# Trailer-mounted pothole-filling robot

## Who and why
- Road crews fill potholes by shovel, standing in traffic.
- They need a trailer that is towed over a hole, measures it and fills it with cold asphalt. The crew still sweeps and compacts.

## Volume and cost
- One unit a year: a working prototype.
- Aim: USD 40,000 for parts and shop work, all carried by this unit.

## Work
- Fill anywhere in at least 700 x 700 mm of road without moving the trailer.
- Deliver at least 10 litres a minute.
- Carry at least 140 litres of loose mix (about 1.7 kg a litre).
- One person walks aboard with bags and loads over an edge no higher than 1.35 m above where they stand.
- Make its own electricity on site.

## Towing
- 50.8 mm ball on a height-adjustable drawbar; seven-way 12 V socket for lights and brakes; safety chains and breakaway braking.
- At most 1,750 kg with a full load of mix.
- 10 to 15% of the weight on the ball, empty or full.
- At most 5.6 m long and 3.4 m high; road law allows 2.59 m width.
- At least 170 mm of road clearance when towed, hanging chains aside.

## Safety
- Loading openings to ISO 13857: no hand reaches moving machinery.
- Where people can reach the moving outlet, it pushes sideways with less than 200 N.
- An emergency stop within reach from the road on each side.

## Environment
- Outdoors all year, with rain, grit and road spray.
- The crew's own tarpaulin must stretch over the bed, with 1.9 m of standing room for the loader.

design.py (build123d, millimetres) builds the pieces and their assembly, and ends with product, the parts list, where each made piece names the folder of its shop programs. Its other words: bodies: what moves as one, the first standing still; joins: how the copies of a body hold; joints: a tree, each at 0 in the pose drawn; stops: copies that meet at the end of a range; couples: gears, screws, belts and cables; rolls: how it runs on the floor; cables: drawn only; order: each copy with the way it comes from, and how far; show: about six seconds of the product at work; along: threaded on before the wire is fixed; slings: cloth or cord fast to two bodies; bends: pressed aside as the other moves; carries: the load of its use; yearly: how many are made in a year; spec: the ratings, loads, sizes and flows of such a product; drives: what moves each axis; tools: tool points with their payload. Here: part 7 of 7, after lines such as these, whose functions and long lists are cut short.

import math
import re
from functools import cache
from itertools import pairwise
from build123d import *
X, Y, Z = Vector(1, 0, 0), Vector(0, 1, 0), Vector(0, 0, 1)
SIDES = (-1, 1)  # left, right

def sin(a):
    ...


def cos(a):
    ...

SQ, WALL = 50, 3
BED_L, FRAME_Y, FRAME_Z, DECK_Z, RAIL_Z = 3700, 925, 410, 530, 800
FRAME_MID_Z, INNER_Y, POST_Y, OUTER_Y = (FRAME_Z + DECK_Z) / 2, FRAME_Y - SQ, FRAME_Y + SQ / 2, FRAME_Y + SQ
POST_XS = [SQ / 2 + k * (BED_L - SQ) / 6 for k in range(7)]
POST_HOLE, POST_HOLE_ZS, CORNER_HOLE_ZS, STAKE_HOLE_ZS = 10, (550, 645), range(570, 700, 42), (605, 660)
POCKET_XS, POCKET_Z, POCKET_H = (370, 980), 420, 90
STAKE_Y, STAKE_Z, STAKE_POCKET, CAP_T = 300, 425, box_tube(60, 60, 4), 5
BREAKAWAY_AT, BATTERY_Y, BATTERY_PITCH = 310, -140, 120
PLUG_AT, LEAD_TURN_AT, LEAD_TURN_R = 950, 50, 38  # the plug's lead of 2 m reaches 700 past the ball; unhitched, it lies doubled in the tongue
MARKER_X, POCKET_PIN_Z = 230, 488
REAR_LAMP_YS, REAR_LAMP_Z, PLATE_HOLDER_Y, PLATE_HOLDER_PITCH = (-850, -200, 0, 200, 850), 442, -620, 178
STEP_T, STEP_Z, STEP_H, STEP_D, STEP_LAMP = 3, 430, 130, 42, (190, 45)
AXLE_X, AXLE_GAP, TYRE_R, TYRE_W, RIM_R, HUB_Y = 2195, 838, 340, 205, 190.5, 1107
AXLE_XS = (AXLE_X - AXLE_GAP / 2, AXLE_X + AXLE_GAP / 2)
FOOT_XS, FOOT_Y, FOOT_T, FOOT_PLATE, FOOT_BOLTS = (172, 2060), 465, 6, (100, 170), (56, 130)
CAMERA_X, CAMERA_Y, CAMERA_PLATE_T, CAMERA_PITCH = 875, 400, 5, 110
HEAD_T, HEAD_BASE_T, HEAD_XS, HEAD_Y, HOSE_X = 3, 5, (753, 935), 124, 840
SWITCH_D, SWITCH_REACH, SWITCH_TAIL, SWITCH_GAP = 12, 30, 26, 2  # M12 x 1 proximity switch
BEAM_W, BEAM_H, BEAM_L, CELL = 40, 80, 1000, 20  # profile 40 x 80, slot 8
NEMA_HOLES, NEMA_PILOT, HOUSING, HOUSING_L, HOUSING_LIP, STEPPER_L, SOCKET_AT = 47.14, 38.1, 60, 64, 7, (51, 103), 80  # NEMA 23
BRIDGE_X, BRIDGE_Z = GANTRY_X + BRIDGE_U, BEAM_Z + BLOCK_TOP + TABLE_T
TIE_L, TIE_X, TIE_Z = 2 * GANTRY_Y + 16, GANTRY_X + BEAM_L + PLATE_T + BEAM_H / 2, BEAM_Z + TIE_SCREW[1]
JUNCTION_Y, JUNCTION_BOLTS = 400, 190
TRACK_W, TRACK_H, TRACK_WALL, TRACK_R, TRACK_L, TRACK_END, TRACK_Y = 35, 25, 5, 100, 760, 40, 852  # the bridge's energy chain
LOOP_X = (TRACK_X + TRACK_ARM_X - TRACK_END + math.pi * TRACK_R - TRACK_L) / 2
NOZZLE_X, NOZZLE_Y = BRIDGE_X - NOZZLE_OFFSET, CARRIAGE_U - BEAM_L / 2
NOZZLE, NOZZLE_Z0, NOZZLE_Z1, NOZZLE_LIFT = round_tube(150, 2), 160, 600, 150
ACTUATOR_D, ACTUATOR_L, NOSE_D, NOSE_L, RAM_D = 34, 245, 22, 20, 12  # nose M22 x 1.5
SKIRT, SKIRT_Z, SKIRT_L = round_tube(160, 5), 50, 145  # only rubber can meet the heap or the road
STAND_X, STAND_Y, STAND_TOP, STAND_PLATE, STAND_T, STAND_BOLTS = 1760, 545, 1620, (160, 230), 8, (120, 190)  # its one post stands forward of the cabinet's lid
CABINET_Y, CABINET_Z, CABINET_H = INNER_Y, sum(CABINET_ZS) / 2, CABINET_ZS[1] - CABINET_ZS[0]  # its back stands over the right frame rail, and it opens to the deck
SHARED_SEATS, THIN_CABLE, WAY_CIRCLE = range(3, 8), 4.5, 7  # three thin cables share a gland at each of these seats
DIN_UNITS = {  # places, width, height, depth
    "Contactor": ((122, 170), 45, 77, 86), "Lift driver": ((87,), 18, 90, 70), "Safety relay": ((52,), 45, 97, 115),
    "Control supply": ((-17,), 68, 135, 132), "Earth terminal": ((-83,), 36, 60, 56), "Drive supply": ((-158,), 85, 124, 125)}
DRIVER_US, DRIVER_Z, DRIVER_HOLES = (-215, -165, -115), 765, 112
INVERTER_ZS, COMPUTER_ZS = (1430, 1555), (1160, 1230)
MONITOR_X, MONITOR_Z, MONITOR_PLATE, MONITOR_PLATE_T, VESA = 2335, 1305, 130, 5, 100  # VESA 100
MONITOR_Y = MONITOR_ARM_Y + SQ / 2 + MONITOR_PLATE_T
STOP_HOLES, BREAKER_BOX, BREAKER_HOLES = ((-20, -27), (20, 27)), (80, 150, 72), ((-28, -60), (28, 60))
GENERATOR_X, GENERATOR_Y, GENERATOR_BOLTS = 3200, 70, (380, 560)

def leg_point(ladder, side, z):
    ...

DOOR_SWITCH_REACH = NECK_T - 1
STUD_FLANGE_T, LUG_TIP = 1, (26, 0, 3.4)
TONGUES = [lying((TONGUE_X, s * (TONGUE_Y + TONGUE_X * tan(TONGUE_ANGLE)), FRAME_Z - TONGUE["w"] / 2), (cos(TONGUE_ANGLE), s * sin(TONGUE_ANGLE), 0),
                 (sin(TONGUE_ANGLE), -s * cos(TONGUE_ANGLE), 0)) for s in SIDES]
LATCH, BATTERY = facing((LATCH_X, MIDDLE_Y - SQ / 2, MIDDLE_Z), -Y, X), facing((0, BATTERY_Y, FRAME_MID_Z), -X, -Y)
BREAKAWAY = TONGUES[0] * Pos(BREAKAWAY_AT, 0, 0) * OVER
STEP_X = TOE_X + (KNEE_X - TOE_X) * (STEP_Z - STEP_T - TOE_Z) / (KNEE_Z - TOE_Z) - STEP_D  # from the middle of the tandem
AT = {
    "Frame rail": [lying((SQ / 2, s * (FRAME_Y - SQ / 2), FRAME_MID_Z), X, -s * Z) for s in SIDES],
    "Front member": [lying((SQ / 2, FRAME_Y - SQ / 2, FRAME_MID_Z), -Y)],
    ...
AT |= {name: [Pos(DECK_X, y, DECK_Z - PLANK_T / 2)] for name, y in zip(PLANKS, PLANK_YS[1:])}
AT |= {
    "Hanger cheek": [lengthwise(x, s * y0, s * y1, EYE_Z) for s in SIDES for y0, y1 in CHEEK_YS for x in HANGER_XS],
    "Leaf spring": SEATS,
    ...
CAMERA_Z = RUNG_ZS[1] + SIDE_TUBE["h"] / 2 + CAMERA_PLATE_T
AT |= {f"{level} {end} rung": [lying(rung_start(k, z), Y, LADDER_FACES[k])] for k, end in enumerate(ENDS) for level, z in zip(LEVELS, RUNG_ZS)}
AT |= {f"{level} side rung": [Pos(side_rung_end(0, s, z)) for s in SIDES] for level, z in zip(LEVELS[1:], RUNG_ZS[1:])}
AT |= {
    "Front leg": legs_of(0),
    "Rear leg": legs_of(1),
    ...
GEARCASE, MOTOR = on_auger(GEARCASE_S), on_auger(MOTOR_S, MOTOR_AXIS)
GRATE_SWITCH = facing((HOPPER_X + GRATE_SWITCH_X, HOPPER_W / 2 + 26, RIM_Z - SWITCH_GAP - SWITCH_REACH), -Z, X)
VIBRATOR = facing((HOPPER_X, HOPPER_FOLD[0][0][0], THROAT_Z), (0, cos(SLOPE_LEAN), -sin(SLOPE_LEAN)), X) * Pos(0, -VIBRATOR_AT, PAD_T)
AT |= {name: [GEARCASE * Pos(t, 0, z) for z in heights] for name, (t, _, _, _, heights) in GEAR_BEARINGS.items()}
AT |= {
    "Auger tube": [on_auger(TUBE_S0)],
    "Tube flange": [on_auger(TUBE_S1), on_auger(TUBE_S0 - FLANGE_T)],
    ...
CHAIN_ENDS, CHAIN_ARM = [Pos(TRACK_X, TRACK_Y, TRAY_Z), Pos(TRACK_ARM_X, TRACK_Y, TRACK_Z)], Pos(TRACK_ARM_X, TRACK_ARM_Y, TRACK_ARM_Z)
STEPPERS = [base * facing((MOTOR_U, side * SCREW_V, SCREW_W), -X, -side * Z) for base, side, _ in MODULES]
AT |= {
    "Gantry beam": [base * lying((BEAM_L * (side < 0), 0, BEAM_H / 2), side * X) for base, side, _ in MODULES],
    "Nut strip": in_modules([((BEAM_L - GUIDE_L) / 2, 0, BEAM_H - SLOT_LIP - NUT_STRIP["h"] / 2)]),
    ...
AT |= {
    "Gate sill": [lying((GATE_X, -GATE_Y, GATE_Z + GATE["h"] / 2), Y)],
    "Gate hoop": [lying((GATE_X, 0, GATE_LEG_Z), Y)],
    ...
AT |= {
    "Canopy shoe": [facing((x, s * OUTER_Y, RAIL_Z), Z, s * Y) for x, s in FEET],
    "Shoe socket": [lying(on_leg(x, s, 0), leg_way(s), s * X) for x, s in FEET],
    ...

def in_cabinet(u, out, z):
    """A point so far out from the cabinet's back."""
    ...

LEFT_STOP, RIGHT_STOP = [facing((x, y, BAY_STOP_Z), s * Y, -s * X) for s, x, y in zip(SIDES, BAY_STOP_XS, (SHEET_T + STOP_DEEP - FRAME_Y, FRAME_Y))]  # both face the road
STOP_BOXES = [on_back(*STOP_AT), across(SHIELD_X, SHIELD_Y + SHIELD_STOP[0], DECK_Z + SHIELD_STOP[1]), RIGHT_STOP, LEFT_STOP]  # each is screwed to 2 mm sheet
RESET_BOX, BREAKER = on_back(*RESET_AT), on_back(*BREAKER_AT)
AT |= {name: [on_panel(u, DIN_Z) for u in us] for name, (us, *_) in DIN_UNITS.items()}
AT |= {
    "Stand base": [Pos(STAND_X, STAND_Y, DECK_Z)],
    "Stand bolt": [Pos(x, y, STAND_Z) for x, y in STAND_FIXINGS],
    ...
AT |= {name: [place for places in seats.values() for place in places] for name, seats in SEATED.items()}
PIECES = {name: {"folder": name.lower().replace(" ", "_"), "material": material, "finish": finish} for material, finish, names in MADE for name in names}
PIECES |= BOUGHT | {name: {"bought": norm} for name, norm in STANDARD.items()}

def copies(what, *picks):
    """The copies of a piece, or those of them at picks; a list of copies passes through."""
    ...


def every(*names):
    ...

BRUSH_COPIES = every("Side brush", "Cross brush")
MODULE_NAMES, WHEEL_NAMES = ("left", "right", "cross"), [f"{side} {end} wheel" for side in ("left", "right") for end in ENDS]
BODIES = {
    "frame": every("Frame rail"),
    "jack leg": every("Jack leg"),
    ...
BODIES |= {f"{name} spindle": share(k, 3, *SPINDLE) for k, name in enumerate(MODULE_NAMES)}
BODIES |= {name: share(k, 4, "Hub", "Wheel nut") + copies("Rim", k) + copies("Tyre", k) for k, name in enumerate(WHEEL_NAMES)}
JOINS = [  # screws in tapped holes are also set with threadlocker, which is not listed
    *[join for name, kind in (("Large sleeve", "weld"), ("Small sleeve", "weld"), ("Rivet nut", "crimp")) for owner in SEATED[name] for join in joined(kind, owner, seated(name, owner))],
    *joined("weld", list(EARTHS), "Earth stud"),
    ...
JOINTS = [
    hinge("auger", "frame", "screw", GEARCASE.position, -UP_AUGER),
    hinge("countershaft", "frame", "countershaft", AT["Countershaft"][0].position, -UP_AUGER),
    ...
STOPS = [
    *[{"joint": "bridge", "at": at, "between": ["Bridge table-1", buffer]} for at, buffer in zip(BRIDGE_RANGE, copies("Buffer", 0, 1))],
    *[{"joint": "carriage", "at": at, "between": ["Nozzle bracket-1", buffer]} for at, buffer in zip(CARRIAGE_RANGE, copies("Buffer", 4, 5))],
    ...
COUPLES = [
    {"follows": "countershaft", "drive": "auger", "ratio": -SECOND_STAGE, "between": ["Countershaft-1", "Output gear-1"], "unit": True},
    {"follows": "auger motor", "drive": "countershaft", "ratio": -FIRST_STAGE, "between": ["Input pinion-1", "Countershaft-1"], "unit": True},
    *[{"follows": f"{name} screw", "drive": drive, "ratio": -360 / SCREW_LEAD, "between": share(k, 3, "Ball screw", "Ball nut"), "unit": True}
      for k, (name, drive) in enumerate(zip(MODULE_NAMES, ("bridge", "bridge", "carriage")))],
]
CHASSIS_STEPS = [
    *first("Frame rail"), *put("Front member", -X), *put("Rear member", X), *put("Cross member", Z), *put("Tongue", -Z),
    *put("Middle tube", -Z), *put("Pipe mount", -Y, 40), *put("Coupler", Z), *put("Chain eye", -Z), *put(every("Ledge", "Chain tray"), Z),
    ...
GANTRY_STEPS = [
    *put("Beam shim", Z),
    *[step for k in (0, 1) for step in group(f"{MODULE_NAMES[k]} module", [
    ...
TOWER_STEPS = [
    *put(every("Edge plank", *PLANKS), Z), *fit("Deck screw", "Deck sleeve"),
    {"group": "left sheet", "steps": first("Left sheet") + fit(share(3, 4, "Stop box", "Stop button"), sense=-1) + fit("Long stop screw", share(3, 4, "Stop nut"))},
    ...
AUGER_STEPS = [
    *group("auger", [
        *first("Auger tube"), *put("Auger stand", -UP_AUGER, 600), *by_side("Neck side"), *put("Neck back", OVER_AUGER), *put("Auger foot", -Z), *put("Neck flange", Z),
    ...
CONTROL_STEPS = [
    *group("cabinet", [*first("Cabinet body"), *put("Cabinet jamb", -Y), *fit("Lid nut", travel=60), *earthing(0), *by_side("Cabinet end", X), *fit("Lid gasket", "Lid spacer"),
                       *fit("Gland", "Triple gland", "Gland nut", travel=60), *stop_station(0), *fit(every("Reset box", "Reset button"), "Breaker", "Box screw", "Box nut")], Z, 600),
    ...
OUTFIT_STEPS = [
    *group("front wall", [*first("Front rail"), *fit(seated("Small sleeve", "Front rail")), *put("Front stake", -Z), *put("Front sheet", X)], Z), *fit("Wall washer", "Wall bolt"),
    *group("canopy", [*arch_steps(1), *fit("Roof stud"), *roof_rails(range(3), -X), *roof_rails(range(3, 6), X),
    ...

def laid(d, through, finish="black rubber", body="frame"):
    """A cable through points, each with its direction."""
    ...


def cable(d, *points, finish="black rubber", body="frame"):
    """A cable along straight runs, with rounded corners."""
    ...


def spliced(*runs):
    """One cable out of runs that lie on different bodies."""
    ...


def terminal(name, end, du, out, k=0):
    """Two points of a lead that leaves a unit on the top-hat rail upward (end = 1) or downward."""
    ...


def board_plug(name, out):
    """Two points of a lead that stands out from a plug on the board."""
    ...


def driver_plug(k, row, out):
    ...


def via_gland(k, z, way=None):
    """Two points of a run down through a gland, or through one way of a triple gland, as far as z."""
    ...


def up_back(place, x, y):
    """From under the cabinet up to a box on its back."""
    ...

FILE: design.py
def by_stand(x, y, z):
    """A point so far aft and to the right of the stand's post."""
    return Vector(STAND_X + x, STAND_Y + y, z)


def up_stand(k):
    """From under the cabinet over the deck and up the post's far side, clear of the lid."""
    return [by_stand(140 + 7 * k, 155, 552), by_stand(140 + 7 * k, -33, 552), by_stand(10 * k - 21, -33, 552), by_stand(10 * k - 21, -33, 1060)]


def at(place, x=0, y=0, z=0):
    return (place * Pos(x, y, z)).position


ON_DECK, JUNCTION_Z, JUNCTION_X = DECK_Z + 9, TIE_Z + BEAM_W / 2 + 22, TIE_X + 37
SOCKETS, SWITCHES = [(at(motor, 0, -40, -SOCKET_AT), at(motor, 0, -85, -SOCKET_AT)) for motor in STEPPERS], [(at(p, z=SWITCH_TAIL), at(p, z=SWITCH_TAIL + 25)) for p in AT["Limit switch"]]
INVERTER_Z, COMPUTER_Z = INVERTER_ZS[0] - 22, COMPUTER_ZS[0] - 20
OVER_DECK, LIFT_TAIL = [(2235, 690, ON_DECK), (2250, 520, ON_DECK)], at(AT["Lift actuator"][0], 0, ACTUATOR_D / 2, 9 - ACTUATOR_L)

POWER_CABLES = [
    cable(18, (3080, GENERATOR_Y - 335, 780), (3080, -340, 780), (3080, -340, ON_DECK), (2930, -320, ON_DECK), (2930, 290, ON_DECK), (2700, 305, ON_DECK), (2040, 340, ON_DECK),
          (1915, 430, ON_DECK + FOOT_T), (2005, 640, ON_DECK + FOOT_T), (2180, 800, ON_DECK + FOOT_T), *up_back(BREAKER, 20, -BREAKER_BOX[1] / 2)),  # the supply cord, in conduit
    cable(11, *terminal("Contactor", -1, 0, 90), *via_gland(8, 560), *up_back(BREAKER, -20, -BREAKER_BOX[1] / 2)),
    cable(6, *terminal("Contactor", -1, -12, 95), *terminal("Control supply", -1, 0, 95)[::-1]),
    cable(6, *terminal("Contactor", 1, 0, 60), *terminal("Contactor", 1, 0, 60, 1)[::-1]),
    cable(6, *terminal("Contactor", -1, -12, 80, 1), in_cabinet(125, 125, 816), *terminal("Drive supply", -1, 35, 125)[::-1]),
    cable(10, *terminal("Contactor", -1, 0, 90, 1), *via_gland(9, 560), *up_stand(4), by_stand(140, -45, 1300), by_stand(140, -45, INVERTER_Z)),
    cable(11, by_stand(40, -45, INVERTER_Z), by_stand(40, -45, 1060), leg_point(1, 1, 960) + Y * 33, leg_point(1, 1, 1950) + Y * 33, (965, 215, 2080), (765, 140, 2180), (640, 140, 2345),
          (560, 120, 2540), at(MOTOR, -135, 92, 62), at(MOTOR, -62, 92, 62)),
    cable(8, by_stand(120, -45, INVERTER_Z), by_stand(120, -45, 1100), by_stand(15, -44, 1020), by_stand(15, -44, 548), by_stand(110, -44, 548), (1980, 560, ON_DECK), (2180, 560, ON_DECK),
          (2440, 170, ON_DECK), (2440, 135, 700), (2465, 135, 1110), at(VIBRATOR, 70, 0, 82), at(VIBRATOR, 22, 0, 82)),
    *[cable(5, *terminal("Drive supply", -1, 20 * k - 35, 118), in_cabinet(u + 5, 118, 816), *driver_plug(k, 1, 118)[::-1]) for k, u in enumerate(DRIVER_US)],
    spliced(cable(6, *terminal("Lift driver", -1, 0, 60), *via_gland(10, 560), *OVER_DECK, (2125, 505, 560), leg_point(1, 1, 640) + Vector(18, 31), leg_point(1, 1, 1880) + Vector(18, 31),
                  leg_point(1, 1, 1880) + Vector(-60, 31), (HOSE_X + 10, 88, 1840), (HOSE_X + 10, 88, 1150)),
            cable(6, (NOZZLE_X + 30, NOZZLE_Y + 92, 720), (NOZZLE_X + 50, NOZZLE_Y + 100, 560), (LIFT_TAIL.X, NOZZLE_Y + 100, 470), (LIFT_TAIL.X, NOZZLE_Y + 100, LIFT_TAIL.Z), LIFT_TAIL, body="carriage")),
]
LUGS = [(at(place, 55, 0, LUG_TIP[2]), at(place, *LUG_TIP)) for place in AT["Earth lug"]]
EARTH_LEADS = [cable(4, *points, finish="green plastic") for points in (
    [*terminal("Earth terminal", -1, 0, 50), *via_gland(6, 570, 2), *up_back(BREAKER, 0, -BREAKER_BOX[1] / 2)],  # to the supply cord's earth core
    [*terminal("Earth terminal", 1, -11, 40), *terminal("Drive supply", 1, 30, 40)[::-1]],
    [*terminal("Earth terminal", 1, 11, 40), *terminal("Control supply", 1, -12, 40)[::-1]],
    [*terminal("Earth terminal", -1, -11, 45), in_cabinet(-75, 55, 660), *LUGS[0]],
    [*terminal("Earth terminal", -1, -11, 35), in_cabinet(-60, 158, 815), in_cabinet(230, 158, 815), in_cabinet(230, 158, CABINET_Z - 100), *LUGS[1]],  # 800 long, so that the lid is set aside with its earth on
    [*terminal("Earth terminal", -1, 11, 45), *via_gland(3, 565, 0), by_stand(200, 155, 545), by_stand(190, 0, 542), *LUGS[2]],
    [*terminal("Earth terminal", -1, 11, 35), *via_gland(3, 555, 1), (POST_XS[3], 905, 555), *LUGS[3]])]
BAY_STOPS = [at(box, 0, -34, 12) for box in (LEFT_STOP, RIGHT_STOP)]
CONTROL_CABLES = [
    cable(4, *terminal("Control supply", -1, 12, 70), *board_plug("supply", 70)[::-1]),
    cable(4, *terminal("Control supply", 1, 10, 80), *terminal("Safety relay", 1, -5, 80)[::-1]),
    *[cable(4, *terminal("Safety relay", 1, 5, 72 + 16 * k), *terminal("Contactor", 1, -12, 72 + 16 * k, k)[::-1]) for k in (0, 1)],  # each coil, and its mirror contact
    cable(4, *terminal("Safety relay", 1, 5, 50), *terminal("Lift driver", 1, 0, 50)[::-1]),
    cable(4, *terminal("Lift driver", -1, 0, 45), in_cabinet(DIN_UNITS["Lift driver"][0][0], 45, 730), *board_plug("lift", 45)[::-1]),
    cable(4, *terminal("Safety relay", -1, 6, 52), *board_plug("safety", 52)[::-1]),
    *[cable(4, *board_plug(name, 128 + 6 * k), *driver_plug(k, -1, 128 + 6 * k)[::-1]) for k, name in enumerate(MODULE_NAMES)],
    cable(4, *terminal("Safety relay", -1, 0, 105), in_cabinet(-50, 115, 790), *driver_plug(2, -1, 115)[::-1]),
    *[cable(4, *driver_plug(k, -1, 115), *driver_plug(k + 1, -1, 115)[::-1]) for k in (0, 1)],
    cable(THIN_CABLE, *terminal("Safety relay", -1, 6, 110), *via_gland(6, 565, 0), *up_back(RESET_BOX, 0, -34)),
    cable(THIN_CABLE, *terminal("Safety relay", -1, -6, 110), *via_gland(6, 575, 1), *up_back(STOP_BOXES[0], 50, 0), at(STOP_BOXES[0], 34, 0, 20)),
    cable(THIN_CABLE, *terminal("Safety relay", -1, -6, 100), *via_gland(3, 560, 2), *OVER_DECK, (2400, 470, ON_DECK), (2912, 470, ON_DECK), (2912, -378, ON_DECK), at(STOP_BOXES[1], 0, -34, 12)),
    cable(THIN_CABLE, *terminal("Safety relay", -1, 6, 100), *via_gland(7, 548, 1), (1880, 850, 540), (1780, 900, 534), (320, 900, 534), (250, 866, 545), (250, 866, 400), (180, BAY_STOPS[1].Y, 400),
          BAY_STOPS[1] - X * 20),
    cable(THIN_CABLE, BAY_STOPS[1] - X * 28, (172, BAY_STOPS[1].Y, 392), (60, 860, 392), (56, 860, 515), (56, -860, 515), (90, -870, 545), (140, -900, 534), (BAY_STOPS[0].X, -905, 534), BAY_STOPS[0]),
    cable(THIN_CABLE, *terminal("Safety relay", -1, -6, 90), *via_gland(5, 555, 0), *OVER_DECK, (2195, 180, ON_DECK), (2195, 135, 700), (2195, 135, 1110), (2130, 351, 1490),
          at(GRATE_SWITCH, z=70), at(GRATE_SWITCH, z=SWITCH_TAIL)),
    cable(THIN_CABLE, *terminal("Safety relay", -1, 0, 90), *via_gland(7, 555, 0), *OVER_DECK, (2360, 200, ON_DECK), at(AT["Door switch"][0], z=95),
          at(AT["Door switch"][0], z=SWITCH_REACH + SWITCH_TAIL - DOOR_SWITCH_REACH)),
    cable(THIN_CABLE, *terminal("Safety relay", -1, 6, 90), *via_gland(7, 565, 2), *up_stand(0), by_stand(55, -40, 1300), by_stand(55, -40, INVERTER_Z)),  # safe torque off
    cable(THIN_CABLE, *board_plug("counter", 70), *via_gland(5, 560, 2), *OVER_DECK, (2660, 60, ON_DECK), at(AT["Turn counter"][0], z=70), at(AT["Turn counter"][0], z=SWITCH_TAIL)),
    cable(THIN_CABLE, *board_plug("limits", 60), *via_gland(5, 550, 1), (1671, 680, ON_DECK), (1671, 340, JUNCTION_Z), (JUNCTION_X, 340, JUNCTION_Z)),
    cable(THIN_CABLE, *board_plug("inverter", 60), *via_gland(4, 560, 0), *up_stand(1), by_stand(70, -40, 1300), by_stand(70, -40, INVERTER_Z)),
    cable(THIN_CABLE, *board_plug("computer", 100), *via_gland(4, 555, 1), *up_stand(2), by_stand(105, -20, 1090), by_stand(105, -20, COMPUTER_Z)),
    cable(THIN_CABLE, *terminal("Control supply", -1, -10, 70), *via_gland(4, 565, 2), *up_stand(3), by_stand(80, -20, 1080), by_stand(80, -20, COMPUTER_Z)),
    cable(7, by_stand(190, -10, 1210), (MONITOR_X - 160, STAND_Y - 10, 1210), (MONITOR_X - 160, MONITOR_Y, 1210)),
    cable(5, by_stand(95, -15, 1250), by_stand(95, -15, 1290), by_stand(95, -90, 1290), (1640, 400, 1220), (1560, 364, 1192), (CAMERA_X + 140, 364, 1192),
          (CAMERA_X + 95, CAMERA_Y, CAMERA_Z + 18), (CAMERA_X + 46, CAMERA_Y, CAMERA_Z + 18)),
]
TRACK_MOUTHS = [at(end, -TRACK_END / 2, 0, TRACK_H / 2) for end in CHAIN_ENDS]
TRACK_LOOP = [(Vector(LOOP_X - TRACK_R * sin(a), TRACK_Y, TRACK_MOUTHS[0].Z + TRACK_R * (1 - cos(a))), Vector(-cos(a), 0, sin(a))) for a in range(0, 181, 30)]
GANTRY_CABLES = [
    *[cable(12, *driver_plug(k, 0, 148), *via_gland(k, 545), (1632 + 13 * k, 740 - 18 * k, ON_DECK), (1632 + 13 * k, y, JUNCTION_Z), (JUNCTION_X, y, JUNCTION_Z)) for k, y in enumerate((450, 415, 380))],
    cable(9, (TIE_X + 20, JUNCTION_Y - 80, 553), (TIE_X + 20, -560, 553), (1570, -695, 500), *SOCKETS[0][::-1]),
    cable(9, (TIE_X + 20, JUNCTION_Y + 80, 553), (TIE_X + 20, 570, 553), (1570, 695, 500), *SOCKETS[1][::-1]),
    *[cable(4, *SWITCHES[2 * k], (383, s * 522, 500), (383, s * 522, 430), (1575, s * 522, 430), (1575, s * 522, 568), (TIE_X + 30, JUNCTION_Y + s * 105, 568), (TIE_X + 30, JUNCTION_Y + s * 80, 568)) for k, s in enumerate(SIDES)],
    *[cable(4, *SWITCHES[2 * k + 1], (TIE_X + 7, s * 576, 573), (TIE_X + 7, JUNCTION_Y + s * 80, 573)) for k, s in enumerate(SIDES)],
    cable(4, *SWITCHES[4], (BRIDGE_X + 95, -567, 605), (BRIDGE_X + 95, 600, 605), (BRIDGE_X + 100, 645, 590), SOCKETS[2][0] + Vector(-4, -8, 0), body="bridge"),
    cable(4, *SWITCHES[5], (BRIDGE_X + 100, 640, 635), SOCKETS[2][0] + Vector(-4, 0, 8), body="bridge"),
    spliced(cable(12, (TIE_X + 20, JUNCTION_Y + 80, 570), (TIE_X + 20, 720, 570), (TIE_X - 40, TRACK_Y, TRACK_MOUTHS[0].Z), TRACK_MOUTHS[0]),
            laid(12, TRACK_LOOP, body="bridge"),  # a flex cable for energy chains, rated for bends of 7.5 diameters and tied at both brackets
            cable(12, TRACK_MOUTHS[1], at(CHAIN_ENDS[1], 90, 0, TRACK_H / 2), SOCKETS[2][1] + X * 5, SOCKETS[2][0], body="bridge")),
    spliced(cable(TRACK_H, TRACK_MOUTHS[0], TRACK_MOUTHS[0] - X * 10, finish="black plastic"), laid(TRACK_H, [*TRACK_LOOP, (TRACK_MOUTHS[1], X)], body="bridge")),  # the energy chain's links
]


def road_cables(s):
    """From the battery's terminals along one side, from lamp to lamp and brake to brake."""
    y, under, lamp_y, lamp_z = BATTERY_Y + s * 25, s * POST_Y, s * (OUTER_Y + STEP_LAMP[0]), STEP_Z - STEP_LAMP[1]
    front, rear = AXLE_X + STEP_X + 18, AXLE_X - STEP_X - 18
    brakes = [[(x + dx, under, 395), (x + dx, s * (HUB_Y - 92), 395)] for x in AXLE_XS for dx in (-45, 45)]
    return [
        cable(6, (0, y, 400), (75, y, 400), (75, y, 450), (75, s * 850, 450), (MARKER_X - 60, s * 850, 360), (MARKER_X - 8, s * 930, 360), (MARKER_X - 8, s * 930, FRAME_MID_Z - 32)),
        cable(6, (MARKER_X + 8, s * 930, FRAME_MID_Z - 32), (MARKER_X + 8, s * 930, 402), (1200, s * 932, 402), (front + 8, under, lamp_z), (front, lamp_y - s * 3, lamp_z)),
        cable(6, (front, lamp_y, lamp_z - 3), (front, lamp_y, 340), (front + 8, under, 340), (1400, under, 395), *brakes[0]),
        cable(6, *brakes[1][::-1], *brakes[2]),
        cable(6, *brakes[3][::-1], (rear - 8, under, 395), (rear, lamp_y - s * 3, lamp_z)),
        cable(6, (rear, lamp_y, lamp_z - 3), (rear, lamp_y, 340), (rear + 8, under, 340), (3200, s * 900, 402), (BED_L + 4, s * 880, 400), (BED_L + 4, s * (REAR_LAMP_YS[-1] + 8), REAR_LAMP_Z - 26)),
    ]


TRAILER_CABLES = [
    cable(12, at(AT["Trailer plug"][0], 90, 0, 20), *[at(TONGUES[0], along, s * LEAD_TURN_R, 34) for along, s in ((PLUG_AT - 200, 1), (LEAD_TURN_AT, 1), (LEAD_TURN_AT, -1), (PLUG_AT - 20, -1))],
          (-20, -380, 398), (-20, BATTERY_Y - 48, 398)),
    cable(5, *[at(BREAKAWAY, *p) for p in ((-40, -18, 16), (-40, -58, 16), (20, -58, -65), (60, 20, -65), (100, 30, -20), (620, 30, -20))], (-40, -380, 398), (-40, BATTERY_Y - 48, 398)),
    *road_cables(-1), *road_cables(1),
    *[cable(4, (BED_L + 4, a + 28, REAR_LAMP_Z), (BED_L + 7, a + 50, REAR_LAMP_Z + 22), (BED_L + 7, b - 60, REAR_LAMP_Z + 22), (BED_L + 4, b - 28, REAR_LAMP_Z))
      for a, b in pairwise(sorted((*REAR_LAMP_YS, PLATE_HOLDER_Y)))],
    # rubber straps hooked into the front stakes, the corner posts and the left post before the fender, and the lock pins' lanyards
    *[cable(14, at(post, z - foot, y, out), at(post, z - foot - 60, 1.9 * y, 1.9 * out), at(post, 405 - foot, 2 * y, 2 * out), at(post, 385 - foot, 0.6 * y, 0.6 * out), at(post, 402 - foot, -1.6 * y, -1.6 * out))
      for post, foot, z, y, out in [(stake, STAKE_Z, STAKE_HOLE_ZS[0], -SQ / 2, 0) for stake in AT["Front stake"]]
      + [(corner, FRAME_Z, POST_HOLE_ZS[1], 0, s * SQ / 2) for corner, s in zip(AT["Corner post"] + AT["Post"][1:2], (*SIDES, 1))]],
    *[cable(2, at(pin, 0, 0, 36), at(pin, s * 40, 0, 30) - Z * 110, at(pin, s * 20, 0, -30) - Z * 150, at(pin, 0, 0, -50) - Z * (POCKET_PIN_Z - POCKET_Z), finish="zinc steel")
      for pin, s in zip(AT["Lock pin"], (-1, -1, 1, 1))],
    # the breakaway switch's lanyard, and the light blue cord that hangs from the tongue
    cable(3, at(BREAKAWAY, -112, 0, 16), at(BREAKAWAY, -135, 0, 16), at(BREAKAWAY, -90, -45, 45), at(BREAKAWAY, -25, -10, 45), (-700, -230, 200), (-760, -200, 2), (-1000, -150, 2), finish="zinc steel"),
    cable(11, at(LATCH, 20, 0, 48), (-560, -150, 422), (-592, -244, 424), (-514, -278, 290), (-620, -140, 292), (-715, -140, 290), (-780, -140, 6), (-1000, -80, 6), finish="#7fc4dc plastic"),
]


product = {
    "name": "Trailer-mounted pothole-filling robot",
    "yearly": 1,
    "pieces": PIECES,
    "bodies": BODIES,
    "joins": JOINS,
    "joints": JOINTS,
    "stops": STOPS,
    "couples": COUPLES,
    "slings": [["Hose-1", "frame", "nozzle"]],  # the duct's pleats close and open as the nozzle travels
    "bends": [list(pair) for pair in zip(BRUSH_COPIES, every("Bridge table", "Nozzle bracket"))],
    "rolls": {"along": [-1, 0, 0], "wheels": [[name, tyre] for name, tyre in zip(WHEEL_NAMES, copies("Tyre"))]},
    "drives": [
        {"joint": "auger", "by": ["Motor stator-1", "Motor rotor-1"], "rated": 230, "peak": 460, "speed": 258},  # in a jam the inverter's current limit holds it to its peak
        # the open bay is made safe by low force: the drivers' torque limits hold bridge and carriage to 150 N, and a lag of 2 mm trips their alarm
        {"joint": "bridge", "by": ["Stepper-1", "Stepper rotor-1"], "rated": 300, "peak": 500, "speed": 150, "brake": True},  # with Stepper-2 on the right
        {"joint": "carriage", "by": ["Stepper-3", "Stepper rotor-3"], "rated": 150, "peak": 250, "speed": 150, "brake": True},
        {"joint": "nozzle height", "by": ["Lift actuator-1", "Lift ram-1"], "rated": 200, "peak": 300, "speed": 15},  # its screw locks itself; the lift guard shuts in the gap that it closes
    ],
    "tools": [{"on": "Nozzle-1", "at": [NOZZLE_X, NOZZLE_Y, SKIRT_Z], "payload_kg": 5}],
    # 240 V, 16 A: generator, cord in conduit, lockable breaker on the cabinet's back; from it the 24 V supply, and through two contactors in series the inverter and the 48 V supply.
    # No mains core is under 1.5 mm2.
    # Earth: the cord's core, the earth terminal and its rail; own leads to both supplies, cabinet, lid, stand and chassis; inverter, motor and vibrator by their cables' cores.
    # 230 V three-phase, 4.6 A (9 A peak): inverter, 11 mm screened cable up the right rear leg, auger motor, which has no brake; 8 mm cable to the hopper's vibrator, which runs with it.
    # 48 V, 10 A: drive supply, three stepper drivers (4 A peak), 12 mm motor and encoder cables, junction box, steppers; the cross stepper through the energy chain.
    # 24 V, 10 A: control supply, loaded with 5.7 A while the nozzle lifts and 6.4 A at the lift's peak. Three of its fused outputs feed:
    #   (4 A) the safety relay, and through it two contactor coils 0.25 A, three brakes 0.5 A (by the drivers' outputs) and the lift 1.5 A, 2.25 A at its peak;
    #   (4 A) computer, monitor and depth camera, 3.1 A; (1 A) the motion board and its switches. 5 V, 1 A: computer, USB, depth camera.
    # The lift's 6 mm cable runs from its driver up the right rear leg and down the hose to the actuator.
    # Board inputs: six limit switches (by the junction box), turn counter, safety relay, and the actuator's signal that the nozzle is up; it is raised after every fill.
    # Board outputs: step, direction and enable to each driver; forward and reverse to the inverter; raise and lower to the lift driver.
    # Safety relay, 12 of its 20 inputs: a pair of its own each for the cabinet's stop, the shield's stop, the bay's two stops in series, the grate switch and the door switch;
    #   one for the reset button and one for the mirror contacts. Any pair that opens, or whose two channels differ, opens all four outputs.
    # Its outputs: 1 and 2 each drop a contactor and one channel of the inverter's torque; 3 cuts the lift; 4 lets the brakes close and tells the board.
    # The reset button closes it again, through the contactors' mirror contacts, so that a welded contactor is found.
    # The drivers' alarm contacts lie in series with the board's safety input, so that one stalled side stops the whole bridge.
    # 12 V, 15 A: towing vehicle, seven-way plug, battery box, lamps and four brake magnets; the breakaway switch feeds the brakes from the battery.
    "cables": POWER_CABLES + EARTH_LEADS + CONTROL_CABLES + GANTRY_CABLES + TRAILER_CABLES,
    "order": CHASSIS_STEPS + GANTRY_STEPS + TOWER_STEPS + AUGER_STEPS + CONTROL_STEPS + OUTFIT_STEPS,
    "show": [
        {"move": {"bridge": 200, "carriage": -250}, "seconds": 0.8},
        {"move": {"carriage": 350, "auger": 360}, "seconds": 1.2, "steady": True},
        {"move": {"bridge": 450, "auger": 500}, "seconds": 0.5, "steady": True},
        {"move": {"carriage": -250, "auger": 860}, "seconds": 1.2, "steady": True},
        {"move": {"bridge": 700, "auger": 1000, "nozzle height": 40}, "seconds": 0.5, "steady": True},
        {"move": {"carriage": 350, "auger": 1360}, "seconds": 1.2, "steady": True},
        {"move": {"nozzle height": NOZZLE_LIFT}, "seconds": 0.8},
        {"move": {"bridge": 0, "carriage": 0}, "seconds": 1},
    ],
    "carries": [{"on": every("Hopper side"), "newtons": 2800}],  # a full hopper: 165 litres of loose cold mix
    "spec": {"grams": 1200000, "volts": 240, "watts": 2200},
}
